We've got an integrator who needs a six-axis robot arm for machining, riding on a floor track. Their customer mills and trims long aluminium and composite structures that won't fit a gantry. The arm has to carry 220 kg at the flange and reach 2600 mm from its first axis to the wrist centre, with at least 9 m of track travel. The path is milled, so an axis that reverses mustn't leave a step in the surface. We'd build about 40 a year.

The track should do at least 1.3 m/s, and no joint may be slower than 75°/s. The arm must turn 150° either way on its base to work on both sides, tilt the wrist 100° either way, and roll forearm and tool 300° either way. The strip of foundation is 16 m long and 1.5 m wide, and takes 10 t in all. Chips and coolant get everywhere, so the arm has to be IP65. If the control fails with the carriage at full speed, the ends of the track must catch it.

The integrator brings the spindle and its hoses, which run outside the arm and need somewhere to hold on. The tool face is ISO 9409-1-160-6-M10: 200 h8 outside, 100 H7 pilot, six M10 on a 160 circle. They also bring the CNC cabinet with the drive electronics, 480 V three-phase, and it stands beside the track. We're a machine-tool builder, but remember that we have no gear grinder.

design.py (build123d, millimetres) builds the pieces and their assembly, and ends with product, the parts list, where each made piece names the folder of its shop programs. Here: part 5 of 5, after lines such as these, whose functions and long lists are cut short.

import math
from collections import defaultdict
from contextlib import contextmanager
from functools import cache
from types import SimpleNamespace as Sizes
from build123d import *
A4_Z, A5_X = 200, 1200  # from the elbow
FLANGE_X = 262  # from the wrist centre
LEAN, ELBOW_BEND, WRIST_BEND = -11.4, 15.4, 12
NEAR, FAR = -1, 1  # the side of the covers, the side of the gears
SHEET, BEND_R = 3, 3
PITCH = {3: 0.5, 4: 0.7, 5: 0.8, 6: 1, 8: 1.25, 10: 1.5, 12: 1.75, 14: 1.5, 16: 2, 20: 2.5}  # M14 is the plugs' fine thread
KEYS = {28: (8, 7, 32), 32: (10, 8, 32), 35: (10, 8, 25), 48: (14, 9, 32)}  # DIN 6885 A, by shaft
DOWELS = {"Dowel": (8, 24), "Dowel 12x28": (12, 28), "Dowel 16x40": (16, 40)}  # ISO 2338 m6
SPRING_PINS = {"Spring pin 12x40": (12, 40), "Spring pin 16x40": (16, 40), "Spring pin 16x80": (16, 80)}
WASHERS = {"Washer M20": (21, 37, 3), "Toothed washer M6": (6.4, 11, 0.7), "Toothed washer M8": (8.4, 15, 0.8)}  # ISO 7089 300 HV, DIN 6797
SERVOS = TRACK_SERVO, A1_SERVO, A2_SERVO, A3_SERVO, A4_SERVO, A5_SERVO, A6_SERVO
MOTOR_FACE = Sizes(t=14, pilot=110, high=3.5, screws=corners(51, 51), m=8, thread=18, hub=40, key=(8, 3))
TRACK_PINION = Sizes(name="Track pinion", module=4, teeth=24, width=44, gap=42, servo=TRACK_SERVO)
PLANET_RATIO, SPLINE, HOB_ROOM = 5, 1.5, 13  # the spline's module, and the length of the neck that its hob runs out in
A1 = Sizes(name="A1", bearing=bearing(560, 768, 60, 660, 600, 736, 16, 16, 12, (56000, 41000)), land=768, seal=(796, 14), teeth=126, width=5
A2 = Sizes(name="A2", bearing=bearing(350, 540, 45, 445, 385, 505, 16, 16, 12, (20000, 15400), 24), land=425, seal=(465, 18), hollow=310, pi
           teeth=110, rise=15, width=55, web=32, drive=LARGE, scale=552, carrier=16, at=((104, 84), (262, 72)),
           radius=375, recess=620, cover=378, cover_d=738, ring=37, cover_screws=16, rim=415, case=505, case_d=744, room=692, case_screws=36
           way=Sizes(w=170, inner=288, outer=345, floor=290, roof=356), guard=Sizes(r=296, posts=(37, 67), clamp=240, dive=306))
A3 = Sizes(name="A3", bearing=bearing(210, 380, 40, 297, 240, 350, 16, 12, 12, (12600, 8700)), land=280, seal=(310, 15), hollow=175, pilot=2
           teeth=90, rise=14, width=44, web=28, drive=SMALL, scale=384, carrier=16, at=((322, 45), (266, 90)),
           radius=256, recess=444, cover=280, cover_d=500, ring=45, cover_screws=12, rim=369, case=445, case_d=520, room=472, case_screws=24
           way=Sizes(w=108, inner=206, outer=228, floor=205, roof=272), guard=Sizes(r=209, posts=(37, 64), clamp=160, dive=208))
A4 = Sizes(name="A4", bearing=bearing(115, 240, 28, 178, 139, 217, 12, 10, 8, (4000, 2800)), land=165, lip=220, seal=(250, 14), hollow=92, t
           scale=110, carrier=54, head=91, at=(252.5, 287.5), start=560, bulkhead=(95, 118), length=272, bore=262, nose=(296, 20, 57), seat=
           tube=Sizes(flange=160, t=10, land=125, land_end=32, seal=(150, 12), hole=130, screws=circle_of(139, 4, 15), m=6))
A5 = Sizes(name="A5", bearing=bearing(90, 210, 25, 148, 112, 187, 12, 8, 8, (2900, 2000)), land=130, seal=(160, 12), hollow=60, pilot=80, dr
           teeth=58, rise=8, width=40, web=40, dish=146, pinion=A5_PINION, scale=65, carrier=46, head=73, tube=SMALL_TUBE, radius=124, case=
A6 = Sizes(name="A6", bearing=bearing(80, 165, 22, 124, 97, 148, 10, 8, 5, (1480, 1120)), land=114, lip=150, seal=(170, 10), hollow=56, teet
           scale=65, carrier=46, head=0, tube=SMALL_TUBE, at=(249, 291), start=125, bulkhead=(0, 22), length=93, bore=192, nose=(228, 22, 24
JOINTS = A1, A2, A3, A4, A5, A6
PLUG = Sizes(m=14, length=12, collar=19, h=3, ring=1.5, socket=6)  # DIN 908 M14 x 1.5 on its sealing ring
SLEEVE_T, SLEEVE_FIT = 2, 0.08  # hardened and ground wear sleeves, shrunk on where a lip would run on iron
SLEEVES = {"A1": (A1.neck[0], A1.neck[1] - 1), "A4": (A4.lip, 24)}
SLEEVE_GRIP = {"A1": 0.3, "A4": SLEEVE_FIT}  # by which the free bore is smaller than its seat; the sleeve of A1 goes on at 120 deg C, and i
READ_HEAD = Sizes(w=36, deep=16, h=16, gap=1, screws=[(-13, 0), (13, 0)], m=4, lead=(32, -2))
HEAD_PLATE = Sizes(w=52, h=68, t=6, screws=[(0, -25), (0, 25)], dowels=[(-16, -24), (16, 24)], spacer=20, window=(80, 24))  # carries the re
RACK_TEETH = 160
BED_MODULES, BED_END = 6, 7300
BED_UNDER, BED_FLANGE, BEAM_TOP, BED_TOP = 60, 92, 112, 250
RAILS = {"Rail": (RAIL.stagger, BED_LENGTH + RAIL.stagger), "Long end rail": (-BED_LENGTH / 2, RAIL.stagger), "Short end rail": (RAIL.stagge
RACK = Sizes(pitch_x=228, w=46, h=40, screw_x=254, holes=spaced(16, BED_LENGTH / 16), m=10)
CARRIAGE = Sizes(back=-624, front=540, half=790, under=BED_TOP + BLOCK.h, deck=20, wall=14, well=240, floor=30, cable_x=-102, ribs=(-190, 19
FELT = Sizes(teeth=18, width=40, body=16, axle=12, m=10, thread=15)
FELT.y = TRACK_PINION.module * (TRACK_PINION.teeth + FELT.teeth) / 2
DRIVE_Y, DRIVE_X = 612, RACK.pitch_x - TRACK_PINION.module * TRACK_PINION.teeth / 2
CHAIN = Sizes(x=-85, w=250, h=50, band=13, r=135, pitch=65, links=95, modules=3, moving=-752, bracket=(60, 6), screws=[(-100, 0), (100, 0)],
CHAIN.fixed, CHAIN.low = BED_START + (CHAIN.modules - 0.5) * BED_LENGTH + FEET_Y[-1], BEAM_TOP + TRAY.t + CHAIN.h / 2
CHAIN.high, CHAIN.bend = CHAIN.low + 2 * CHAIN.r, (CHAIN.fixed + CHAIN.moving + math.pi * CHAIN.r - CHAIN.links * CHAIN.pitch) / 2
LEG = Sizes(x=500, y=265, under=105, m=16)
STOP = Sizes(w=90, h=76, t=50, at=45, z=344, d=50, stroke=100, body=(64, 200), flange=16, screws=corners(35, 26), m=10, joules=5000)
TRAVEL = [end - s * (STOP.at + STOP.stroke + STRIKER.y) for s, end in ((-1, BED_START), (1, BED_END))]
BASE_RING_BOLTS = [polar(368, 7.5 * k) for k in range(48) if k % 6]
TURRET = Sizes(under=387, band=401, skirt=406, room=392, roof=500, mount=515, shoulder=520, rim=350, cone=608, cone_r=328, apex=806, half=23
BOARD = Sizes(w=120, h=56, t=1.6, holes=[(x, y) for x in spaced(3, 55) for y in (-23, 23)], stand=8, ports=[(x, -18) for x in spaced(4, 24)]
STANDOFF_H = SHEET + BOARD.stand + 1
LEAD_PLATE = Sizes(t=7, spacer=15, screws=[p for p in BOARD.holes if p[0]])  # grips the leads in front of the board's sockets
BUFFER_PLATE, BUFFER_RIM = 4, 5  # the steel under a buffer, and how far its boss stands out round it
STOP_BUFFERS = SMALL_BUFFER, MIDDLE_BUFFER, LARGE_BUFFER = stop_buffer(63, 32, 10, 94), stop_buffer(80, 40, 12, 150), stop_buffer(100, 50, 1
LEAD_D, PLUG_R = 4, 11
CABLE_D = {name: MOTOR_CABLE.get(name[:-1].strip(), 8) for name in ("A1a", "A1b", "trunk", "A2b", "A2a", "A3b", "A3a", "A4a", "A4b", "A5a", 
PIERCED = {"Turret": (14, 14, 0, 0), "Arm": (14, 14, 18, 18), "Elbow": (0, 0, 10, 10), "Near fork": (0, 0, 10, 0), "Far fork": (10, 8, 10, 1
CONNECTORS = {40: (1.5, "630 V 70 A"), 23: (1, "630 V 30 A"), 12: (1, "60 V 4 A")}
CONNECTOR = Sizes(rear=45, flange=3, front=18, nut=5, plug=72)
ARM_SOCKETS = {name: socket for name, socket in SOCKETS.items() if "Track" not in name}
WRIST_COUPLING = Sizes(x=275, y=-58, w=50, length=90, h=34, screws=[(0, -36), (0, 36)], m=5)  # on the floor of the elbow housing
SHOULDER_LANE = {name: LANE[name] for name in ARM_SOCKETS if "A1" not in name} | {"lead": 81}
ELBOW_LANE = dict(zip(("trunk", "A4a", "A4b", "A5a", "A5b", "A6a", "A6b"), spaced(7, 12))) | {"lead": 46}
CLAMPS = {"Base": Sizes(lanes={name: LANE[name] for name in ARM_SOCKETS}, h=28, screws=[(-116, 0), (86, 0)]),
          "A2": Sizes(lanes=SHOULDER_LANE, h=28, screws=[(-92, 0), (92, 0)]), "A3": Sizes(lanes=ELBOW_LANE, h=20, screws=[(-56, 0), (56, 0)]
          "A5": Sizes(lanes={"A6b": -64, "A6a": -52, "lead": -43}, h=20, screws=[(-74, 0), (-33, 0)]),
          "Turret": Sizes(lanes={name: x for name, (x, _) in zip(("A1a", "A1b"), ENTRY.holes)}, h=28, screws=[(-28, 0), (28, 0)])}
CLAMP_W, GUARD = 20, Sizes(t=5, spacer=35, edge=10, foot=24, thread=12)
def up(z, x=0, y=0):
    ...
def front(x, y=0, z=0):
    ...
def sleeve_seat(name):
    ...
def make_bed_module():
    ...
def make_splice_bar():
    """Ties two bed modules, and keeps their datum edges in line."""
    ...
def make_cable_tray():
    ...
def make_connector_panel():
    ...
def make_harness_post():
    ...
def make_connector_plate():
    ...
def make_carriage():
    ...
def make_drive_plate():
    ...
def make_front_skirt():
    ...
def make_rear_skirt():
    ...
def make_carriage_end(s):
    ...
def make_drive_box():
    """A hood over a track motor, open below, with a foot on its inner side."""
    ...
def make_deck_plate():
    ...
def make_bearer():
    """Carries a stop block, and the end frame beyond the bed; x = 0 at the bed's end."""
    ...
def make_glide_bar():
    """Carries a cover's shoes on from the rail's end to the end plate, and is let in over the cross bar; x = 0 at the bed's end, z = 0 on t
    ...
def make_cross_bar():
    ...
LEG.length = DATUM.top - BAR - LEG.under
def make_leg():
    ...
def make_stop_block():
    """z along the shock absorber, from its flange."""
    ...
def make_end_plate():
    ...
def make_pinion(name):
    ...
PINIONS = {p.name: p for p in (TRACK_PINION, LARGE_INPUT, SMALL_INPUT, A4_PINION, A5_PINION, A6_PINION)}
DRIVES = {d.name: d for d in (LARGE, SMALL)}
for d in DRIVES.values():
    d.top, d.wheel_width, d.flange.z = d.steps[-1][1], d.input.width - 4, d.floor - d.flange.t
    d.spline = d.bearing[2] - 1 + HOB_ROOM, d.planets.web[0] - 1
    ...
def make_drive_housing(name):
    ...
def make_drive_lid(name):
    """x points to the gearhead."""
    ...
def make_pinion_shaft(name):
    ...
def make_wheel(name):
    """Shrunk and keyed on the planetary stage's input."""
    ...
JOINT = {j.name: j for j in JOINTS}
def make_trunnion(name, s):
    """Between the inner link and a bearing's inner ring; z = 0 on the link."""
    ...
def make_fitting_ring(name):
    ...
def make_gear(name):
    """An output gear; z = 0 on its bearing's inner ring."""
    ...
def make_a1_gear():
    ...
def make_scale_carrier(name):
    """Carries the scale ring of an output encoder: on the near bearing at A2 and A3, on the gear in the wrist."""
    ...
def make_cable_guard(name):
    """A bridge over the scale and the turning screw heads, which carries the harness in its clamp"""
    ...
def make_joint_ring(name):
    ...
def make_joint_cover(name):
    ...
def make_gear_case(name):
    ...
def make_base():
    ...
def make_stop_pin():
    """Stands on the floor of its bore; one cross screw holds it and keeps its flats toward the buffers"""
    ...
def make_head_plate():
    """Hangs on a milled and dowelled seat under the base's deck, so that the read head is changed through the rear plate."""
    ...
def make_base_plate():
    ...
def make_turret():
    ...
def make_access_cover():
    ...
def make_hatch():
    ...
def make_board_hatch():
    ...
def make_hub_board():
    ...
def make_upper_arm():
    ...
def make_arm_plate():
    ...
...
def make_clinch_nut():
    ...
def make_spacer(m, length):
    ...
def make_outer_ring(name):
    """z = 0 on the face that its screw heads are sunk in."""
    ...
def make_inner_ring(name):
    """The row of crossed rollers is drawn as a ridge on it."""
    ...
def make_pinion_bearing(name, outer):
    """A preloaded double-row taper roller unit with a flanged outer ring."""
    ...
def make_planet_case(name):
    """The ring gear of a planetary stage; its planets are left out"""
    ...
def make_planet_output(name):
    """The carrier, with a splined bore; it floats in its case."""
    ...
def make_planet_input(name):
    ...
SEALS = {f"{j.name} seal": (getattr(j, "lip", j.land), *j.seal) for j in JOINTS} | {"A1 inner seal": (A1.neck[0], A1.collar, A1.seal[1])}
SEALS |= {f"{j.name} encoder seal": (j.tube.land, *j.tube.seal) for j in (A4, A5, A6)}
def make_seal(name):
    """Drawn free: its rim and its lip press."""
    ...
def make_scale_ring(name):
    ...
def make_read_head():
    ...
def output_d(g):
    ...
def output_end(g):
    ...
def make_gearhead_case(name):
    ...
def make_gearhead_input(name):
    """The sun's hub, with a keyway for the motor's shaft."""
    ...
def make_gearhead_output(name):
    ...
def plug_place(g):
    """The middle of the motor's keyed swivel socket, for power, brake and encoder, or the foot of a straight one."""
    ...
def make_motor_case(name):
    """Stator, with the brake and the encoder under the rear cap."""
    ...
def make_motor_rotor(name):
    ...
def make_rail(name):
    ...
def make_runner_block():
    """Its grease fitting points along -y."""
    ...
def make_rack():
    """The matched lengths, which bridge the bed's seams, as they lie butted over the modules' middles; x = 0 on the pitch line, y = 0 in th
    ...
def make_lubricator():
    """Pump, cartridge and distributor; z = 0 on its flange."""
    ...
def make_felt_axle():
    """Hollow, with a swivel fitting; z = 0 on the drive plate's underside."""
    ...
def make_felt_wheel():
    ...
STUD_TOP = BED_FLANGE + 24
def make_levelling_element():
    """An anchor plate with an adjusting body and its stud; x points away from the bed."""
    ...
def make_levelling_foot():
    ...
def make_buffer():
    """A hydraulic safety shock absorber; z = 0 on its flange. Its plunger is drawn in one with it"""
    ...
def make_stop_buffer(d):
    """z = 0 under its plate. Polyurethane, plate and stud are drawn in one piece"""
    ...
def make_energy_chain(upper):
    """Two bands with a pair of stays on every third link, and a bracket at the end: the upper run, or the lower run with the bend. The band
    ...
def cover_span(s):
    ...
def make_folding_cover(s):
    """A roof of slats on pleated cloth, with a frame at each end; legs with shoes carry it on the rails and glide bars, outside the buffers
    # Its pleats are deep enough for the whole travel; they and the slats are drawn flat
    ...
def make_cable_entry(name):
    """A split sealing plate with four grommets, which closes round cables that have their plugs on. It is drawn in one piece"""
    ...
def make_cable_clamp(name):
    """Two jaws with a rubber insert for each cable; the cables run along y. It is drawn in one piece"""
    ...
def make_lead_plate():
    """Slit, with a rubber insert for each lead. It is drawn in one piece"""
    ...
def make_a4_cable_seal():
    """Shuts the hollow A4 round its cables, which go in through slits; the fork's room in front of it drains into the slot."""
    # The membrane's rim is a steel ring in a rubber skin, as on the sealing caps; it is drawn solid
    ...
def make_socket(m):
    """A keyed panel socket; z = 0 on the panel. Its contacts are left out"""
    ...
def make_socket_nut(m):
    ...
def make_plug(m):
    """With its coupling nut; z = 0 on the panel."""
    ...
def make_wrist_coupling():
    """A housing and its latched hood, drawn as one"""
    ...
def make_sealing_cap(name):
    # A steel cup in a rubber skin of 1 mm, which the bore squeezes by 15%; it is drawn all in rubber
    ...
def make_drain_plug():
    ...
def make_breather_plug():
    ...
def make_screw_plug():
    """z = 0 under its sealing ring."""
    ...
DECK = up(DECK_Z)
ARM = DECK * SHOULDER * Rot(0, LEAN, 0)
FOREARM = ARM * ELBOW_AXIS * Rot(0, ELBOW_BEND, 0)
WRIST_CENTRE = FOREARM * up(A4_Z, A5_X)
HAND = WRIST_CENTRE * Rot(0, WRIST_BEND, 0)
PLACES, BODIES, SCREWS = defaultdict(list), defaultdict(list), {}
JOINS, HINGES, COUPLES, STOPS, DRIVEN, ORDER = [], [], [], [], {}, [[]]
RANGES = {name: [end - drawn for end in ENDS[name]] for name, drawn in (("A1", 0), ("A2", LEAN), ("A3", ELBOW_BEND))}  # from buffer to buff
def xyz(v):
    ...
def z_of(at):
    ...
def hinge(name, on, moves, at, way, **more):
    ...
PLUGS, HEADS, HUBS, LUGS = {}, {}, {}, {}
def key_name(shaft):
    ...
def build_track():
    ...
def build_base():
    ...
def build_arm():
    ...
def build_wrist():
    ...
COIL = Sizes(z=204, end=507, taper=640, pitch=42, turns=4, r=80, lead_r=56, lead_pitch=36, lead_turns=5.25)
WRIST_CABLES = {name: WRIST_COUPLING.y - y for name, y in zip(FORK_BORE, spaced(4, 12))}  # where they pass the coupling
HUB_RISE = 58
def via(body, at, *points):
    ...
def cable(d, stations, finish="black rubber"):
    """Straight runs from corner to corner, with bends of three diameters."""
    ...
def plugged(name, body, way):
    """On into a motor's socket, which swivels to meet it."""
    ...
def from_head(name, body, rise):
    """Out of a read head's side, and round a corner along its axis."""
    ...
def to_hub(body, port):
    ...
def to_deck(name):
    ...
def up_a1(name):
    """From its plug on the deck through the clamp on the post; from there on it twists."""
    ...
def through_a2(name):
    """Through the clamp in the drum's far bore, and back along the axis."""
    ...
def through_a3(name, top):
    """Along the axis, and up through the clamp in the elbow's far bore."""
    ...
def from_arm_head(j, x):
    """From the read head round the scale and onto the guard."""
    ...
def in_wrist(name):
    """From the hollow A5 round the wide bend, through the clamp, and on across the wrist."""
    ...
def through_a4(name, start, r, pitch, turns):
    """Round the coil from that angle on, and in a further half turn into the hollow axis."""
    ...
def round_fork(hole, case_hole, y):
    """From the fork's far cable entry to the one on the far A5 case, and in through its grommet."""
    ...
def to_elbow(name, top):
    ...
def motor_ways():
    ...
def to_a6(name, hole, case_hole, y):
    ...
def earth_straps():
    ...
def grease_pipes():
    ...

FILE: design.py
def cables():
    hub_y = A3.drum - BOARD.stand - 1 - HUB_RISE
    leads = [
        from_head("A1", "carriage", -80) + via("carriage", DECK, (-120, 0, 290), (-120, -110, 420)) + via("turret", DECK, (-120, 0, TURRET.cone)) + to_hub("turret", BOARD.ports[0]),
        from_arm_head(A2, SHOULDER_LANE["lead"]) + through_a2("lead")[1::-1] + to_hub("turret", BOARD.ports[1]),
        from_arm_head(A3, ELBOW_LANE["lead"]) + through_a3("lead", 160)[-2:] + to_hub("forearm", BOARD.ports[0]),
        from_head("A4", "forearm", 40) + via("forearm", FOREARM, (545, 78, A4_Z + 15), (500, 96, A4_Z + 10), (460, hub_y, A4_Z - 10)) + to_hub("forearm", BOARD.ports[1]),
    ]
    far_head = via("fork", HEADS["A5"], (READ_HEAD.w / 2, -2, 8), (34, -2, 8), (34, -26, 18))
    wrist_head = in_wrist("lead") + from_head("A6", "wrist", 40)[::-1]
    for name, port, turns, way in ("A5", 2, COIL.lead_turns - 0.5, round_fork(1, 3, 296) + far_head[::-1]), ("A6", 3, COIL.lead_turns, round_fork(1, 2, 302) + wrist_head):
        x = COIL.end - COIL.lead_pitch * turns
        to_coil = via("forearm", FOREARM, (310, hub_y, 150), (310, COIL.lead_r, 150), (x, COIL.lead_r, COIL.z - 25))
        leads.append(to_hub("forearm", BOARD.ports[port])[::-1] + to_coil + through_a4(name, 0, COIL.lead_r, COIL.lead_pitch, turns) + way)
    trunks = [
        up_a1("trunk") + to_hub("turret", BOARD.trunks[0]),
        to_hub("turret", BOARD.trunks[1])[::-1] + through_a2("trunk") + through_a3("trunk", 190) + to_hub("forearm", BOARD.trunks[0]),
    ]
    motors = [cable(CABLE_D[name], plugged(name, body, way)) for name, body, way in motor_ways()]
    motors += [cable(CABLE_D[run[0]], to_a6(*run)) for run in (("A6a", 2, 0, 328), ("A6b", 3, 1, 316))]
    motors += [cable(CABLE_D[name], to_elbow(name, COIL.z - COIL.r) + via("forearm", FOREARM, (190, y, COIL.z - COIL.r), (WRIST_COUPLING.x - WRIST_COUPLING.w / 2, y, COIL.z - COIL.r))) for name, y in WRIST_CABLES.items()]
    return [cable(CABLE_D[name], to_deck(name)) for name in ARM_SOCKETS] + motors + [cable(CABLE_D["trunk"], way) for way in trunks] + [cable(LEAD_D, way) for way in leads] + earth_straps() + grease_pipes()


# ================================================================ product
PAINT, STEEL, BRIGHT = "#202023 paint", "blackened steel", "ground steel"
IRON, DUCTILE, MILD, GEAR_STEEL, CASE_STEEL = "cast iron", "ductile iron", "mild steel S235", "alloy steel 42CrMo4", "case-hardening steel 16MnCr5"
CAST_ALUMINIUM, ALUMINIUM, PLATE_STEEL = "aluminium A356", "aluminium 6061-T6", "structural steel S355"


def female(points, m, z0, z1, pitch=0):
    return [{"male": False, "d": m, "pitch": pitch or PITCH[m], "from": [*p, z0], "to": [*p, z1]} for p in points]


def male(m, z0, z1, pitch=0):
    return [{"male": True, "d": m, "pitch": pitch or PITCH[m], "from": [0, 0, z0], "to": [0, 0, z1]}]


def made_pieces():
    rows = [
        (["Bed module", "Carriage", "Base", "A2 gear case", "A3 gear case", "A5 near case", "A5 far case"], IRON, PAINT),
        ([f"{d} drive {part}" for d in DRIVES for part in ("housing", "lid")], IRON, PAINT),
        (["Turret", "Upper arm", "Elbow housing", "A4 housing", "Fork", "Wrist body", "A6 housing"], DUCTILE, PAINT),
        (["Front skirt", "Rear skirt", "Near carriage end", "Far carriage end", "Drive box", "Deck plate", "Cross bar", "Glide bar", "Leg", "End plate"], MILD, PAINT),
        (["Bearer", "Stop block"], PLATE_STEEL, PAINT),
        (["Base plate", "Access cover", "Hatch", "Board hatch", "Arm plate", "Duct cover", "Belly cover", "Wrist cover", "Rear cover", "Encoder cover"], MILD, PAINT),
        (["Splice bar", "Drive plate"], MILD, STEEL),
        (["A5 gear", *PINIONS, *(f"{d} {part}" for d in DRIVES for part in ("pinion shaft", "wheel"))], CASE_STEEL, BRIGHT),
        ([f"{j.name} gear" for j in JOINTS if j is not A5], GEAR_STEEL, BRIGHT),
        (["A2 near trunnion", "A2 far trunnion"], DUCTILE, STEEL),
        (["A3 near trunnion", "A3 far trunnion", "A5 trunnion", "A4 nose", "A6 nose"], "steel C45", STEEL),
        (["Tool flange"], GEAR_STEEL, "nickel"),
        (["A1 stop pin"], GEAR_STEEL, STEEL),
        (["A2 scale carrier", "A3 scale carrier"], PLATE_STEEL, STEEL),
        (["A4 scale carrier", "A5 scale carrier", "A6 scale carrier"], "steel C45", STEEL),
        (["A2 fitting ring", "A3 fitting ring", "A5 fitting ring"], PLATE_STEEL, BRIGHT),
        (["A2 joint ring", "A3 joint ring"], CAST_ALUMINIUM, PAINT),
        (["A2 cover", "A3 cover"], ALUMINIUM, PAINT),
        (["Hub board"], "FR4", "green plastic"),
        (["Head plate", "Cable tray", "Connector panel", "Connector plate", "Harness post", "A2 cable guard", "A3 cable guard"], MILD, PAINT),
    ]
    return {name: {"folder": name.lower().replace(" ", "_"), "material": material, "finish": finish} for names, material, finish in rows for name in names}

def bought_pieces():
    def part(bought, grams, finish=BRIGHT, material="steel", **more):
        return {"bought": bought, "grams": round(grams, 1 if grams < 1 else None), "finish": finish, "material": material, **more}

    pieces = {name: {"bought": f"{standard} M{m}x{length}", "finish": "zinc steel" if m in (5, 12) else STEEL} for name, (standard, m, length) in SCREWS.items()}
    pieces |= {key_name(s): part("parallel key DIN6885 A {} x {} x {}, steel C45".format(*k), math.prod(k) * 0.0074) for s, k in KEYS.items()}
    for g in SERVOS:
        motor = f"servo motor 480 V, {g.torque} Nm, {g.rpm} rpm, with 24 V holding brake of {1.5 * g.torque:g} Nm, absolute encoder"
        gearhead = f"{'right-angle ' if g.neck else ''}planetary gearbox {g.ratio}:1 for {g.torque * g.ratio} Nm"
        motor, gearhead = (f"{g.name} {motor}, keyed shaft", f"{g.name} {gearhead}, keyed input") if g.apart else 2 * [f"{g.name} geared {motor} and {gearhead}"]
        threads = {"threads": female(MOTOR_FACE.screws, MOTOR_FACE.m, g.length, g.length - MOTOR_FACE.thread)} if g.apart else {}
        pieces |= {f"{g.name} gearhead": part(gearhead, g.grams[0], "#2c2d31 paint", **threads), f"{g.name} gearhead output": part(gearhead, 0.006 * (output_d(g) ** 2 * (g.nose + output_end(g)) - g.shank**2 * g.socket)),
                   f"{g.name} motor": part(motor, (1 - 0.28 * g.rotor) * g.grams[1], "#3a3c41 paint")}
        if g.top_socket:
            ends = [xyz((plug_place(g) * up(z)).position) for z in (CONNECTOR.flange, CONNECTOR.front)]
            pieces[f"{g.name} motor"]["threads"] = [{"male": True, "d": 23, "pitch": CONNECTORS[23][0], "from": ends[0], "to": ends[1]}]
        if g.rotor:
            pieces[f"{g.name} rotor"] = part(motor, 0.28 * g.grams[1])
        if g.apart:
            pieces[f"{g.name} gearhead input"] = part(gearhead, 7 * (g.length - output_end(g) - 5))
    for j in JOINTS:
        b = j.bearing
        unit = f"bolted crossed roller bearing {b.d} x {b.od} x {b.b}, preloaded and sealed, plain holes in the inner ring"
        threads = {"threads": female(BASE_RING_BOLTS, 12, -b.b, 28 - b.b) + female(A1.gear_bolts, 10, 0, -22)} if j is A1 else {}
        pieces |= {f"{j.name} bearing outer ring": part(unit, b.grams[0], STEEL, "bearing steel", **threads), f"{j.name} bearing inner ring": part(unit, b.grams[1], BRIGHT, "bearing steel")}
        pieces[f"{j.name} scale ring"] = part(f"optical encoder scale ring, bore {j.scale}", 1.25 * j.scale, BRIGHT, "stainless steel")
    pieces |= {name: part(f"rotary shaft seal {shaft} x {bore} x {w}, type A, FKM", shaft * w / 10, "black rubber", "rubber FKM") for name, (shaft, bore, w) in SEALS.items()}
    for j in A2, A3, A5, A6:
        pieces[f"{j.name} sealing cap"] = part(f"rubber-coated sealing cap {j.hollow} x 14", j.hollow**2 / 220, "black rubber", "rubber NBR")
    for d in DRIVES.values():
        unit = "flanged double-row taper roller bearing {} x {} x {}, flange {}, preloaded and sealed".format(*d.bearing, d.flange.d)
        pieces |= {f"{d.name} pinion bearing {ring} ring": part(unit, grams, BRIGHT, "bearing steel") for ring, grams in zip(("outer", "inner"), d.grams)}
        p = d.planets
        unit = f"sealed planetary gearbox stage {PLANET_RATIO}:1, {p.d} across, {p.rated} Nm rated, {2 * p.rated} Nm peak, splined output, hollow input shaft for {p.radial} kN"
        pieces |= {f"{d.name} planetary {name}": part(unit, grams) for name, grams in zip(("case", "output", "input"), p.grams)}
    for name, (start, end) in RAILS.items():
        pieces[name] = part(f"profile rail 45, {end - start:.0f} long, butt ends matched", 10.4 * (end - start), BRIGHT, "bearing steel")
    for m, (pitch, rating) in CONNECTORS.items():
        c = CONNECTOR
        pieces[f"Socket M{m}"] = part(f"keyed round panel socket M{m}, {rating}, IP67", m**2 / 7, "nickel", "zinc", threads=male(m, 0, 1 - c.front, pitch) + male(m, c.flange, c.front, pitch))
        pieces[f"Inlet M{m}"] = part(f"keyed round panel inlet M{m} with pins, {rating}, IP67", m**2 / 7, "nickel", "zinc", threads=male(m, 0, 1 - c.front, pitch))
        pieces[f"Socket nut M{m}"] = part(f"lock nut M{m}x{pitch:g} for a panel socket", m / 2, "nickel", "brass", threads=female([(0, 0)], m, 0, c.nut, pitch))
        pieces[f"Plug M{m}"] = part(f"keyed round cable plug M{m}, {rating}, IP67, with cable gland", m**2 / 4, "nickel", "zinc", threads=female([(0, 0)], m, c.flange + 3, c.front, pitch))
    pieces |= {name: {"bought": f"ISO2338 {d}x{length}"} for name, (d, length) in DOWELS.items()}
    pieces |= {name: part(f"slotted spring pin ISO 8752 {d} x {length}, heavy duty", d**2 * length / 260, STEEL, "spring steel") for name, (d, length) in SPRING_PINS.items()}
    pieces |= {name: part(f"toothed lock washer DIN 6797 A {d:g}", (od**2 - d**2) * t / 160, "zinc steel", "spring steel") for name, (d, od, t) in WASHERS.items() if "Toothed" in name}
    pieces |= {f"{name} wear sleeve": part(f"shaft wear sleeve {d - 2 * SLEEVE_T} x {d} x {w}, free bore {sleeve_seat(name) - SLEEVE_GRIP[name]:g}, hardened and plunge-ground, Ra 0.4", d * w * SLEEVE_T / 41, BRIGHT, "stainless steel") for name, (d, w) in SLEEVES.items()}
    pieces |= {f"{name} cable clamp": part(f"split strain relief clamp with rubber inserts for {len(c.lanes)} cables", 8 * len(c.lanes), "black plastic", "PA6") for name, c in CLAMPS.items()}
    for b in STOP_BUFFERS:
        unit = f"round stop buffer {b.d} x {b.h - BUFFER_PLATE} of solid polyurethane, 90 Shore A, on a steel plate with an M{b.m} stud, {b.kn} kN at half its height"
        pieces[b.name] = part(unit, b.d**3 / 1400, "black rubber", "rubber PU", threads=male(b.m, 0, -b.stud))
    for s, name in (NEAR, "Near folding cover"), (FAR, "Far folding cover"):
        length = cover_span(s)[1] - cover_span(s)[0]
        pieces[name] = part(f"folding bellows way cover of coated cloth with slats and glide shoes, {length:.0f} long as drawn, 1000 to 11400 in use", 9 * length, "#77777a plastic", "fabric")
    for name, holes in PIERCED.items():
        pieces[f"{name} cable entry"] = part("split cable entry plate, IP65, with grommets for " + ", ".join(str(d) for d in holes if d), 35, "black plastic", "PA6")
    chain = f"steel energy chain with aluminium stays and end brackets, {CHAIN.links} links of {CHAIN.pitch}, radius {CHAIN.r}, for 5.2 m unsupported"
    felt = f"felt lubrication pinion, module {TRACK_PINION.module}, {FELT.teeth} teeth, on its hollow axle"
    return pieces | {
        "Levelling element": part("levelling element with anchor plate, M20 stud, 30 kN", 7600, STEEL, threads=male(20, BED_UNDER + 10, STUD_TOP)),
        "Levelling foot": part("levelling foot M16 x 110, base 80, 800 kg", 420, "zinc steel", threads=male(16, 30, LEG.under + 30)),
        "Washer M20": {"bought": "ISO7089 M20", "finish": STEEL},
        "Nut M8": {"bought": "ISO4032 M8"},
        "Earth lug": part("bare ring terminal 16 mm2, M8", 6, "tin", "copper"),
        "Lubricator": part("battery-driven grease lubricator, 400 cm3 cartridge, 70 bar, with a progressive distributor of six outlets", 2100, "grey plastic", "aluminium"),
        "Felt axle": part(felt, 110, "zinc steel", threads=male(FELT.m, 0, FELT.thread)),
        "Felt wheel": part(felt, 60, "#8a8478 plastic", "felt"),
        "Lead plate": part("slit strain relief plate with rubber inserts for six leads", 50, "black plastic", "PA6"),
        "Breather plug": part("filler and breather plug M20 with a bonded seal and a valve, 0.2 bar, IP65", 95, STEEL, threads=male(20, 0, -12)),
        "Nut M16": {"bought": "ISO4032 M16"},
        "Nut M20": {"bought": "ISO4032 M20"},
        "Runner block": part("profile rail carriage 45, flanged, recirculating roller bearing, 92 kN, with a grease fitting", 3200, BRIGHT, "bearing steel"),
        "Rack": part(f"hardened and ground rack, module {TRACK_PINION.module}, matched set of {BED_MODULES - 1} lengths of {RACK_TEETH} teeth and 2 of {RACK_TEETH // 2}", BED_MODULES * 25500),
        "Buffer": part(f"hydraulic safety shock absorber, flanged buffer, stroke {STOP.stroke}, {STOP.joules} J", 5200, STEEL),
        "Energy chain": part(chain, 5 * (CHAIN.links * CHAIN.pitch - CHAIN.moving + CHAIN.bend), "zinc steel"),
        "Energy chain upper run": part(chain, 5 * (CHAIN.moving - CHAIN.bend), "zinc steel"),
        "Read head": part("absolute optical encoder read head, 24 V 1 W", 25, "black plastic", "aluminium"),
        "A4 cable seal": part(f"slit round membrane cable seal {A4.hollow} x 12, IP65", 95, "black rubber", "rubber NBR"),
        "Wrist coupling": part("heavy-duty connector with hood, four keyed hybrid inserts, 500 V 16 A", 320, "grey plastic", "aluminium", threads=female(WRIST_COUPLING.screws, WRIST_COUPLING.m, 0, 12)),
        "Drain plug": part("hexagon drain plug M20 with a bonded seal", 80, STEEL, threads=male(20, 0, -12)),
        "Screw plug": part("screw plug DIN908 M14x1.5, steel, hexagon socket 6, with sealing ring", 19, STEEL, threads=male(PLUG.m, 0, PLUG.ring - PLUG.length)),
        "Standoff": part(f"blind self-clinching standoff M3 x {STANDOFF_H}", 1, "zinc steel", threads=female([(0, 0)], 3, STANDOFF_H, SHEET + 1)),
        "Clinch nut": {"bought": "CLINCH M5"},
        "Spacer": part(f"aluminium round spacer M4 x {HEAD_PLATE.spacer}, plain, outside 8", 2, "aluminium", "aluminium"),
        "Spacer M3": part(f"aluminium round spacer M3 x {LEAD_PLATE.spacer}, plain, outside 6", 1, "aluminium", "aluminium"),
        "Spacer M5": part(f"aluminium round spacer M5 x {GUARD.spacer}, plain, outside 10", 5, "aluminium", "aluminium"),
    }


def drive_ratings():
    """Both motors of an axis pull together; 90% of their torque arrives, and the controller holds their peak to twice their rating."""
    # "by" names the first of an axis's two motors; the ratings are those of both
    speeds = {"Track": 1500, "A1": 95, "A2": 84, "A3": 95, "A4": 125, "A5": 125, "A6": 190}
    gearing = {"Track": 1000 / (RACK.pitch_x - DRIVE_X)}
    gearing |= {j.name: j.teeth / j.drive.teeth * PLANET_RATIO * j.drive.wheel / j.drive.input.teeth if hasattr(j, "drive") else j.teeth / j.pinion.teeth for j in JOINTS}
    rated = {g.name: round(2 * 0.9 * g.torque * g.ratio * gearing[g.name], -1) for g in SERVOS}
    return [{"joint": name if name in JOINT else "track", "by": DRIVEN[name], "rated": rated[name], "peak": 2 * rated[name], "speed": speeds[name], "brake": True} for name in speeds]


if __name__ == "__main__":
    BODIES["bed"] = []
    HINGES.append({"name": "track", "type": "slide", "on": "bed", "moves": "carriage", "at": [0, 0, CARRIAGE.under], "axis": [0, 1, 0], "range": TRAVEL})
    across = Vector(0, 1, 0)
    hinge("A1", "carriage", "turret", DECK * up(TURRET.seat), z_of(DECK), range=RANGES["A1"])
    hinge("A2", "turret", "upper arm", ARM, across, range=RANGES["A2"])
    hinge("A3", "upper arm", "forearm", FOREARM, across, range=RANGES["A3"])
    hinge("A4", "forearm", "fork", WRIST_CENTRE * front(FORK_TAIL), z_of(FOREARM * A4_FACE), range=[-360, 360])
    hinge("A5", "fork", "wrist", HAND, across, range=[-120 - WRIST_BEND, 120 - WRIST_BEND])
    hinge("A6", "wrist", "flange", HAND * front(FLANGE_X), z_of(HAND * A6_FACE), range=[-360, 360])
    build_track()
    build_base()
    build_arm()
    build_wrist()

    def copies(name, piece):
        return [piece.moved(at) for at in PLACES[name]]

    assembly = Compound(children=[
        *copies("Levelling element", make_levelling_element()),  # Levelling element
        *copies("Bed module", make_bed_module()),  # Bed module
        *copies("Nut M20", make_nut(20)),  # Nut M20
        *copies("Dowel 16x40", make_dowel("Dowel 16x40")),  # Dowel 16x40
        *copies("Splice bar", make_splice_bar()),  # Splice bar
        *copies("Long end rail", make_rail("Long end rail")),  # Long end rail
        *copies("Rail", make_rail("Rail")),  # Rail
        *copies("Short end rail", make_rail("Short end rail")),  # Short end rail
        *copies("Rack", make_rack()),  # Rack
        *copies("Cable tray", make_cable_tray()),  # Cable tray
        *copies("Connector panel", make_connector_panel()),  # Connector panel
        *copies("Inlet M23", make_socket(23)),  # Inlet M23
        *copies("Inlet M12", make_socket(12)),  # Inlet M12
        *copies("Inlet M40", make_socket(40)),  # Inlet M40
        *copies("Socket nut M23", make_socket_nut(23)),  # Socket nut M23
        *copies("Socket nut M12", make_socket_nut(12)),  # Socket nut M12
        *copies("Socket nut M40", make_socket_nut(40)),  # Socket nut M40
        *copies("Carriage", make_carriage()),  # Carriage
        *copies("Dowel", make_dowel("Dowel")),  # Dowel
        *copies("Drive plate", make_drive_plate()),  # Drive plate
        *copies("Runner block", make_runner_block()),  # Runner block
        *copies("Energy chain", make_energy_chain(False)),  # Energy chain
        *copies("Energy chain upper run", make_energy_chain(True)),  # Energy chain upper run
        *copies("Track gearhead", make_gearhead_case("Track")),  # Track gearhead
        *copies("Track gearhead output", make_gearhead_output("Track")),  # Track gearhead output
        *copies("Track motor", make_motor_case("Track")),  # Track motor
        *copies("Track pinion", make_pinion("Track pinion")),  # Track pinion
        *copies("Key 10x8x32", make_key(32)),  # Key 10x8x32
        *copies("Cross bar", make_cross_bar()),  # Cross bar
        *copies("Bearer", make_bearer()),  # Bearer
        *copies("Stop block", make_stop_block()),  # Stop block
        *copies("Leg", make_leg()),  # Leg
        *copies("End plate", make_end_plate()),  # End plate
        *copies("Levelling foot", make_levelling_foot()),  # Levelling foot
        *copies("Nut M16", make_nut(16)),  # Nut M16
        *copies("Buffer", make_buffer()),  # Buffer
        *copies("Near carriage end", make_carriage_end(NEAR)),  # Near carriage end
        *copies("Clinch nut", make_clinch_nut()),  # Clinch nut
        *copies("Far carriage end", make_carriage_end(FAR)),  # Far carriage end
        *copies("Front skirt", make_front_skirt()),  # Front skirt
        *copies("Rear skirt", make_rear_skirt()),  # Rear skirt
        *copies("Connector plate", make_connector_plate()),  # Connector plate
        *copies("Socket M23", make_socket(23)),  # Socket M23
        *copies("Socket M12", make_socket(12)),  # Socket M12
        *copies("Socket M40", make_socket(40)),  # Socket M40
        *copies("Plug M23", make_plug(23)),  # Plug M23
        *copies("Plug M12", make_plug(12)),  # Plug M12
        *copies("Plug M40", make_plug(40)),  # Plug M40
        *copies("Drive box", make_drive_box()),  # Drive box
        *copies("Deck plate", make_deck_plate()),  # Deck plate
        *copies("Near folding cover", make_folding_cover(NEAR)),  # Near folding cover
        *copies("Far folding cover", make_folding_cover(FAR)),  # Far folding cover
        *copies("Base", make_base()),  # Base
        *copies("Turret", make_turret()),  # Turret
        *copies("A1 stop pin", make_stop_pin()),  # A1 stop pin
        *copies("Stop buffer 63", make_stop_buffer(63)),  # Stop buffer 63
        *copies("Stop buffer 80", make_stop_buffer(80)),  # Stop buffer 80
        *copies("Stop buffer 100", make_stop_buffer(100)),  # Stop buffer 100
        *copies("A1 scale ring", make_scale_ring("A1")),  # A1 scale ring
        *copies("A1 bearing outer ring", make_outer_ring("A1")),  # A1 bearing outer ring
        *copies("A1 bearing inner ring", make_inner_ring("A1")),  # A1 bearing inner ring
        *copies("A1 gear", make_a1_gear()),  # A1 gear
        *copies("A1 inner seal", make_seal("A1 inner seal")),  # A1 inner seal
        *copies("A1 seal", make_seal("A1 seal")),  # A1 seal
        *copies("Head plate", make_head_plate()),  # Head plate
        *copies("Spacer", make_spacer(READ_HEAD.m, HEAD_PLATE.spacer)),  # Spacer
        *copies("Read head", make_read_head()),  # Read head
        *copies("Board hatch", make_board_hatch()),  # Board hatch
        *copies("Standoff", make_standoff()),  # Standoff
        *copies("Hub board", make_hub_board()),  # Hub board
        *copies("Large drive housing", make_drive_housing("Large")),  # Large drive housing
        *copies("Large pinion bearing outer ring", make_pinion_bearing("Large", True)),  # Large pinion bearing outer ring
        *copies("Large pinion bearing inner ring", make_pinion_bearing("Large", False)),  # Large pinion bearing inner ring
        *copies("Large pinion shaft", make_pinion_shaft("Large")),  # Large pinion shaft
        *copies("Dowel 12x28", make_dowel("Dowel 12x28")),  # Dowel 12x28
        *copies("Large planetary case", make_planet_case("Large")),  # Large planetary case
        *copies("Large planetary output", make_planet_output("Large")),  # Large planetary output
        *copies("Large planetary input", make_planet_input("Large")),  # Large planetary input
        *copies("Key 14x9x32", make_key(48)),  # Key 14x9x32
        *copies("Large wheel", make_wheel("Large")),  # Large wheel
        *copies("Large drive lid", make_drive_lid("Large")),  # Large drive lid
        *copies("Screw plug", make_screw_plug()),  # Screw plug
        *copies("A1 gearhead", make_gearhead_case("A1")),  # A1 gearhead
        *copies("A1 gearhead output", make_gearhead_output("A1")),  # A1 gearhead output
        *copies("A1 gearhead input", make_gearhead_input("A1")),  # A1 gearhead input
        *copies("Large input pinion", make_pinion("Large input pinion")),  # Large input pinion
        *copies("A1 motor", make_motor_case("A1")),  # A1 motor
        *copies("A1 rotor", make_motor_rotor("A1")),  # A1 rotor
        *copies("Base plate", make_base_plate()),  # Base plate
        *copies("Access cover", make_access_cover()),  # Access cover
        *copies("Turret cable entry", make_cable_entry("Turret")),  # Turret cable entry
        *copies("Drain plug", make_drain_plug()),  # Drain plug
        *copies("Upper arm", make_upper_arm()),  # Upper arm
        *copies("A2 near trunnion", make_trunnion("A2", NEAR)),  # A2 near trunnion
        *copies("A2 fitting ring", make_fitting_ring("A2")),  # A2 fitting ring
        *copies("A2 seal", make_seal("A2 seal")),  # A2 seal
        *copies("A2 bearing outer ring", make_outer_ring("A2")),  # A2 bearing outer ring
        *copies("A2 bearing inner ring", make_inner_ring("A2")),  # A2 bearing inner ring
        *copies("A2 scale carrier", make_scale_carrier("A2")),  # A2 scale carrier
        *copies("A2 scale ring", make_scale_ring("A2")),  # A2 scale ring
        *copies("A2 far trunnion", make_trunnion("A2", FAR)),  # A2 far trunnion
        *copies("A2 gear", make_gear("A2")),  # A2 gear
        *copies("A2 sealing cap", make_sealing_cap("A2")),  # A2 sealing cap
        *copies("A2 gear case", make_gear_case("A2")),  # A2 gear case
        *copies("A2 gearhead", make_gearhead_case("A2")),  # A2 gearhead
        *copies("A2 gearhead output", make_gearhead_output("A2")),  # A2 gearhead output
        *copies("A2 motor", make_motor_case("A2")),  # A2 motor
        *copies("A2 rotor", make_motor_rotor("A2")),  # A2 rotor
        *copies("A2 joint ring", make_joint_ring("A2")),  # A2 joint ring
        *copies("A2 cover", make_joint_cover("A2")),  # A2 cover
        *copies("Elbow housing", make_elbow_housing()),  # Elbow housing
        *copies("A3 near trunnion", make_trunnion("A3", NEAR)),  # A3 near trunnion
        *copies("A3 fitting ring", make_fitting_ring("A3")),  # A3 fitting ring
        *copies("A3 seal", make_seal("A3 seal")),  # A3 seal
        *copies("A3 bearing outer ring", make_outer_ring("A3")),  # A3 bearing outer ring
        *copies("A3 bearing inner ring", make_inner_ring("A3")),  # A3 bearing inner ring
        *copies("A3 scale carrier", make_scale_carrier("A3")),  # A3 scale carrier
        *copies("A3 scale ring", make_scale_ring("A3")),  # A3 scale ring
        *copies("A3 far trunnion", make_trunnion("A3", FAR)),  # A3 far trunnion
        *copies("A3 gear", make_gear("A3")),  # A3 gear
        *copies("A3 sealing cap", make_sealing_cap("A3")),  # A3 sealing cap
        *copies("A3 gear case", make_gear_case("A3")),  # A3 gear case
        *copies("Small drive housing", make_drive_housing("Small")),  # Small drive housing
        *copies("Small pinion bearing outer ring", make_pinion_bearing("Small", True)),  # Small pinion bearing outer ring
        *copies("Small pinion bearing inner ring", make_pinion_bearing("Small", False)),  # Small pinion bearing inner ring
        *copies("Small pinion shaft", make_pinion_shaft("Small")),  # Small pinion shaft
        *copies("Small planetary case", make_planet_case("Small")),  # Small planetary case
        *copies("Small planetary output", make_planet_output("Small")),  # Small planetary output
        *copies("Small planetary input", make_planet_input("Small")),  # Small planetary input
        *copies("Key 10x8x25", make_key(35)),  # Key 10x8x25
        *copies("Small wheel", make_wheel("Small")),  # Small wheel
        *copies("Small drive lid", make_drive_lid("Small")),  # Small drive lid
        *copies("A3 gearhead", make_gearhead_case("A3")),  # A3 gearhead
        *copies("A3 gearhead output", make_gearhead_output("A3")),  # A3 gearhead output
        *copies("A3 gearhead input", make_gearhead_input("A3")),  # A3 gearhead input
        *copies("Small input pinion", make_pinion("Small input pinion")),  # Small input pinion
        *copies("Key 8x7x32", make_key(28)),  # Key 8x7x32
        *copies("A3 motor", make_motor_case("A3")),  # A3 motor
        *copies("A3 rotor", make_motor_rotor("A3")),  # A3 rotor
        *copies("A3 joint ring", make_joint_ring("A3")),  # A3 joint ring
        *copies("A3 cover", make_joint_cover("A3")),  # A3 cover
        *copies("Arm cable entry", make_cable_entry("Arm")),  # Arm cable entry
        *copies("Arm plate", make_arm_plate()),  # Arm plate
        *copies("Wrist coupling", make_wrist_coupling()),  # Wrist coupling
        *copies("Hatch", make_hatch()),  # Hatch
        *copies("Elbow cable entry", make_cable_entry("Elbow")),  # Elbow cable entry
        *copies("A4 housing", make_a4_housing()),  # A4 housing
        *copies("A4 encoder seal", make_seal("A4 encoder seal")),  # A4 encoder seal
        *copies("A4 gearhead", make_gearhead_case("A4")),  # A4 gearhead
        *copies("A4 gearhead output", make_gearhead_output("A4")),  # A4 gearhead output
        *copies("A4 motor", make_motor_case("A4")),  # A4 motor
        *copies("A4 rotor", make_motor_rotor("A4")),  # A4 rotor
        *copies("A4 pinion", make_pinion("A4 pinion")),  # A4 pinion
        *copies("A4 nose", make_nose("A4")),  # A4 nose
        *copies("A4 bearing outer ring", make_outer_ring("A4")),  # A4 bearing outer ring
        *copies("A4 bearing inner ring", make_inner_ring("A4")),  # A4 bearing inner ring
        *copies("A4 seal", make_seal("A4 seal")),  # A4 seal
        *copies("A4 gear", make_gear("A4")),  # A4 gear
        *copies("A4 cable seal", make_a4_cable_seal()),  # A4 cable seal
        *copies("A4 scale carrier", make_scale_carrier("A4")),  # A4 scale carrier
        *copies("A4 scale ring", make_scale_ring("A4")),  # A4 scale ring
        *copies("Duct cover", make_duct_cover()),  # Duct cover
        *copies("Fork", make_fork()),  # Fork
        *copies("Wrist body", make_wrist_body()),  # Wrist body
        *copies("A6 housing", make_a6_housing()),  # A6 housing
        *copies("A6 encoder seal", make_seal("A6 encoder seal")),  # A6 encoder seal
        *copies("A6 gearhead", make_gearhead_case("A6")),  # A6 gearhead
        *copies("A6 gearhead output", make_gearhead_output("A6")),  # A6 gearhead output
        *copies("A6 motor", make_motor_case("A6")),  # A6 motor
        *copies("A6 rotor", make_motor_rotor("A6")),  # A6 rotor
        *copies("A6 pinion", make_pinion("A6 pinion")),  # A6 pinion
        *copies("A6 nose", make_nose("A6")),  # A6 nose
        *copies("A6 bearing outer ring", make_outer_ring("A6")),  # A6 bearing outer ring
        *copies("A6 bearing inner ring", make_inner_ring("A6")),  # A6 bearing inner ring
        *copies("A6 seal", make_seal("A6 seal")),  # A6 seal
        *copies("A6 gear", make_gear("A6")),  # A6 gear
        *copies("Tool flange", make_tool_flange()),  # Tool flange
        *copies("A6 sealing cap", make_sealing_cap("A6")),  # A6 sealing cap
        *copies("A6 scale carrier", make_scale_carrier("A6")),  # A6 scale carrier
        *copies("A6 scale ring", make_scale_ring("A6")),  # A6 scale ring
        *copies("Belly cover", make_belly_cover()),  # Belly cover
        *copies("Rear cover", make_rear_cover()),  # Rear cover
        *copies("Wrist cover", make_wrist_cover()),  # Wrist cover
        *copies("A5 trunnion", make_trunnion("A5", NEAR)),  # A5 trunnion
        *copies("A5 fitting ring", make_fitting_ring("A5")),  # A5 fitting ring
        *copies("A5 seal", make_seal("A5 seal")),  # A5 seal
        *copies("A5 bearing outer ring", make_outer_ring("A5")),  # A5 bearing outer ring
        *copies("A5 bearing inner ring", make_inner_ring("A5")),  # A5 bearing inner ring
        *copies("A5 gear", make_gear("A5")),  # A5 gear
        *copies("A5 sealing cap", make_sealing_cap("A5")),  # A5 sealing cap
        *copies("A5 near case", make_a5_case(NEAR)),  # A5 near case
        *copies("A5 gearhead", make_gearhead_case("A5")),  # A5 gearhead
        *copies("A5 gearhead output", make_gearhead_output("A5")),  # A5 gearhead output
        *copies("A5 motor", make_motor_case("A5")),  # A5 motor
        *copies("A5 rotor", make_motor_rotor("A5")),  # A5 rotor
        *copies("A5 pinion", make_pinion("A5 pinion")),  # A5 pinion
        *copies("Near fork cable entry", make_cable_entry("Near fork")),  # Near fork cable entry
        *copies("A5 scale carrier", make_scale_carrier("A5")),  # A5 scale carrier
        *copies("A5 scale ring", make_scale_ring("A5")),  # A5 scale ring
        *copies("A5 far case", make_a5_case(FAR)),  # A5 far case
        *copies("A5 encoder seal", make_seal("A5 encoder seal")),  # A5 encoder seal
        *copies("Encoder cover", make_encoder_cover()),  # Encoder cover
        *copies("Far fork cable entry", make_cable_entry("Far fork")),  # Far fork cable entry
        *copies("Wrist cable entry", make_cable_entry("Wrist")),  # Wrist cable entry
        *copies("Spring pin 12x40", make_spring_pin("Spring pin 12x40")),  # Spring pin 12x40
        *copies("Spring pin 16x40", make_spring_pin("Spring pin 16x40")),  # Spring pin 16x40
        *copies("Spring pin 16x80", make_spring_pin("Spring pin 16x80")),  # Spring pin 16x80
        *copies("Washer M20", make_washer("Washer M20")),  # Washer M20
        *copies("Toothed washer M6", make_washer("Toothed washer M6")),  # Toothed washer M6
        *copies("Toothed washer M8", make_washer("Toothed washer M8")),  # Toothed washer M8
        *copies("Earth lug", make_earth_lug()),  # Earth lug
        *copies("Nut M8", make_nut(8)),  # Nut M8

        *copies("Lubricator", make_lubricator()),  # Lubricator
        *copies("Felt axle", make_felt_axle()),  # Felt axle
        *copies("Felt wheel", make_felt_wheel()),  # Felt wheel
        *copies("Glide bar", make_glide_bar()),  # Glide bar
        *copies("Harness post", make_harness_post()),  # Harness post
        *copies("Base cable clamp", make_cable_clamp("Base")),  # Base cable clamp
        *copies("Turret cable clamp", make_cable_clamp("Turret")),  # Turret cable clamp
        *copies("A2 cable clamp", make_cable_clamp("A2")),  # A2 cable clamp
        *copies("A3 cable clamp", make_cable_clamp("A3")),  # A3 cable clamp
        *copies("A5 cable clamp", make_cable_clamp("A5")),  # A5 cable clamp
        *copies("A2 cable guard", make_cable_guard("A2")),  # A2 cable guard
        *copies("A3 cable guard", make_cable_guard("A3")),  # A3 cable guard
        *copies("Lead plate", make_lead_plate()),  # Lead plate
        *copies("Spacer M3", make_spacer(3, LEAD_PLATE.spacer)),  # Spacer M3
        *copies("Spacer M5", make_spacer(5, GUARD.spacer)),  # Spacer M5
        *copies("A1 wear sleeve", make_wear_sleeve("A1")),  # A1 wear sleeve
        *copies("A4 wear sleeve", make_wear_sleeve("A4")),  # A4 wear sleeve
        *copies("Breather plug", make_breather_plug()),  # Breather plug
        *copies("Screw M3x6", make_screw("ISO4762", 3, 6)),  # Screw M3x6
        *copies("Screw M3x30", make_screw("ISO4762", 3, 30)),  # Screw M3x30
        *copies("Screw M4x16", make_screw("ISO4762", 4, 16)),  # Screw M4x16
        *copies("Screw M4x35", make_screw("ISO4762", 4, 35)),  # Screw M4x35
        *copies("Screw M5x10", make_screw("ISO4762", 5, 10)),  # Screw M5x10
        *copies("Screw M5x12", make_screw("ISO4762", 5, 12)),  # Screw M5x12
        *copies("Screw M5x16", make_screw("ISO4762", 5, 16)),  # Screw M5x16
        *copies("Screw M5x20", make_screw("ISO4762", 5, 20)),  # Screw M5x20
        *copies("Screw M5x25", make_screw("ISO4762", 5, 25)),  # Screw M5x25
        *copies("Screw M5x30", make_screw("ISO4762", 5, 30)),  # Screw M5x30
        *copies("Screw M5x35", make_screw("ISO4762", 5, 35)),  # Screw M5x35
        *copies("Screw M5x50", make_screw("ISO4762", 5, 50)),  # Screw M5x50
        *copies("Screw M6x12", make_screw("ISO4762", 6, 12)),  # Screw M6x12
        *copies("Screw M6x16", make_screw("ISO4762", 6, 16)),  # Screw M6x16
        *copies("Screw M6x20", make_screw("ISO4762", 6, 20)),  # Screw M6x20
        *copies("Screw M6x25", make_screw("ISO4762", 6, 25)),  # Screw M6x25
        *copies("Screw M6x50", make_screw("ISO4762", 6, 50)),  # Screw M6x50
        *copies("Screw M6x55", make_screw("ISO4762", 6, 55)),  # Screw M6x55
        *copies("Screw M8x12", make_screw("ISO4762", 8, 12)),  # Screw M8x12
        *copies("Screw M8x16", make_screw("ISO4762", 8, 16)),  # Screw M8x16
        *copies("Screw M8x25", make_screw("ISO4762", 8, 25)),  # Screw M8x25
        *copies("Screw M8x30", make_screw("ISO4762", 8, 30)),  # Screw M8x30
        *copies("Screw M8x40", make_screw("ISO4762", 8, 40)),  # Screw M8x40
        *copies("Screw M8x45", make_screw("ISO4762", 8, 45)),  # Screw M8x45
        *copies("Screw M8x60", make_screw("ISO4762", 8, 60)),  # Screw M8x60
        *copies("Screw M8x70", make_screw("ISO4762", 8, 70)),  # Screw M8x70
        *copies("Screw M8x75", make_screw("ISO4762", 8, 75)),  # Screw M8x75
        *copies("Screw M8x80", make_screw("ISO4762", 8, 80)),  # Screw M8x80
        *copies("Screw M8x100", make_screw("ISO4762", 8, 100)),  # Screw M8x100
        *copies("Screw M8x130", make_screw("ISO4762", 8, 130)),  # Screw M8x130
        *copies("Screw M10x20", make_screw("ISO4762", 10, 20)),  # Screw M10x20
        *copies("Screw M10x25", make_screw("ISO4762", 10, 25)),  # Screw M10x25
        *copies("Screw M10x30", make_screw("ISO4762", 10, 30)),  # Screw M10x30
        *copies("Screw M10x35", make_screw("ISO4762", 10, 35)),  # Screw M10x35
        *copies("Screw M10x45", make_screw("ISO4762", 10, 45)),  # Screw M10x45
        *copies("Screw M10x55", make_screw("ISO4762", 10, 55)),  # Screw M10x55
        *copies("Screw M10x60", make_screw("ISO4762", 10, 60)),  # Screw M10x60
        *copies("Screw M10x80", make_screw("ISO4762", 10, 80)),  # Screw M10x80
        *copies("Screw M10x95", make_screw("ISO4762", 10, 95)),  # Screw M10x95
        *copies("Screw M10x110", make_screw("ISO4762", 10, 110)),  # Screw M10x110
        *copies("Screw M12x30", make_screw("ISO4762", 12, 30)),  # Screw M12x30
        *copies("Screw M12x35", make_screw("ISO4762", 12, 35)),  # Screw M12x35
        *copies("Screw M12x40", make_screw("ISO4762", 12, 40)),  # Screw M12x40
        *copies("Screw M12x45", make_screw("ISO4762", 12, 45)),  # Screw M12x45
        *copies("Screw M12x50", make_screw("ISO4762", 12, 50)),  # Screw M12x50
        *copies("Screw M12x55", make_screw("ISO4762", 12, 55)),  # Screw M12x55
        *copies("Screw M12x70", make_screw("ISO4762", 12, 70)),  # Screw M12x70
        *copies("Screw M12x80", make_screw("ISO4762", 12, 80)),  # Screw M12x80
        *copies("Screw M12x110", make_screw("ISO4762", 12, 110)),  # Screw M12x110
        *copies("Screw M12x140", make_screw("ISO4762", 12, 140)),  # Screw M12x140
        *copies("Screw M12x150", make_screw("ISO4762", 12, 150)),  # Screw M12x150
        *copies("Screw M12x170", make_screw("ISO4762", 12, 170)),  # Screw M12x170
        *copies("Screw M12x260", make_screw("ISO4762", 12, 260)),  # Screw M12x260
        *copies("Screw M16x70", make_screw("ISO4762", 16, 70)),  # Screw M16x70
        *copies("Screw M16x130", make_screw("ISO4762", 16, 130)),  # Screw M16x130
        *copies("Screw M16x230", make_screw("ISO4762", 16, 230)),  # Screw M16x230
        *copies("Screw M20x75", make_screw("ISO4762", 20, 75)),  # Screw M20x75
        *copies("Button screw M5x8", make_screw("ISO7380", 5, 8)),  # Button screw M5x8
        *copies("Button screw M5x10", make_screw("ISO7380", 5, 10)),  # Button screw M5x10
        *copies("Button screw M5x12", make_screw("ISO7380", 5, 12)),  # Button screw M5x12
        *copies("Button screw M5x16", make_screw("ISO7380", 5, 16)),  # Button screw M5x16
    ])

    product = {
        "name": "Six-axis machining robot, 220 kg, 2600 mm, on a floor track",
        "yearly": 40,
        "stands": False,  # it works in a guarded cell, anchored to the foundation; the anchors are the foundation's
        "mounted": [name for name in BODIES["bed"] if name.startswith("Levelling element")],
        "pieces": made_pieces() | bought_pieces(),
        "bodies": dict(BODIES),
        "joins": JOINS,
        "joints": HINGES,
        "couples": COUPLES,
        "stops": [{"joint": "track", "at": end, "between": ["Carriage-1", f"Buffer-{n}"]} for end, n in zip(TRAVEL, (1, 3))] + STOPS,
        "slings": [["Near folding cover-1", "bed", "carriage"], ["Far folding cover-1", "bed", "carriage"]],
        "drives": drive_ratings(),
        "tools": [{"on": "Tool flange-1", "at": xyz((HAND * front(FLANGE_X)).position), "payload_kg": 220}],
        "cables": cables(),
        "order": ORDER[0],
        "show": [
            {"move": {"track": -900, "A1": -30, "A2": 32, "A3": -6, "A5": 50}, "seconds": 1.6},
            {"move": {"track": 900, "A1": 25, "A4": 45, "A6": 120}, "seconds": 2},
            {"move": {"A2": 48, "A3": -55, "A4": -45, "A5": -75, "A6": -90}, "seconds": 2.2},
            {"move": {"track": 0, "A1": 0, "A2": 0, "A3": 0, "A4": 0, "A5": 0, "A6": 0}, "seconds": 1.6},
        ],
        "spec": {"grams": 8_500_000, "volts": 480, "ip": 65, "mates": [["Tool flange-1", "PCD 160"]]},
    }
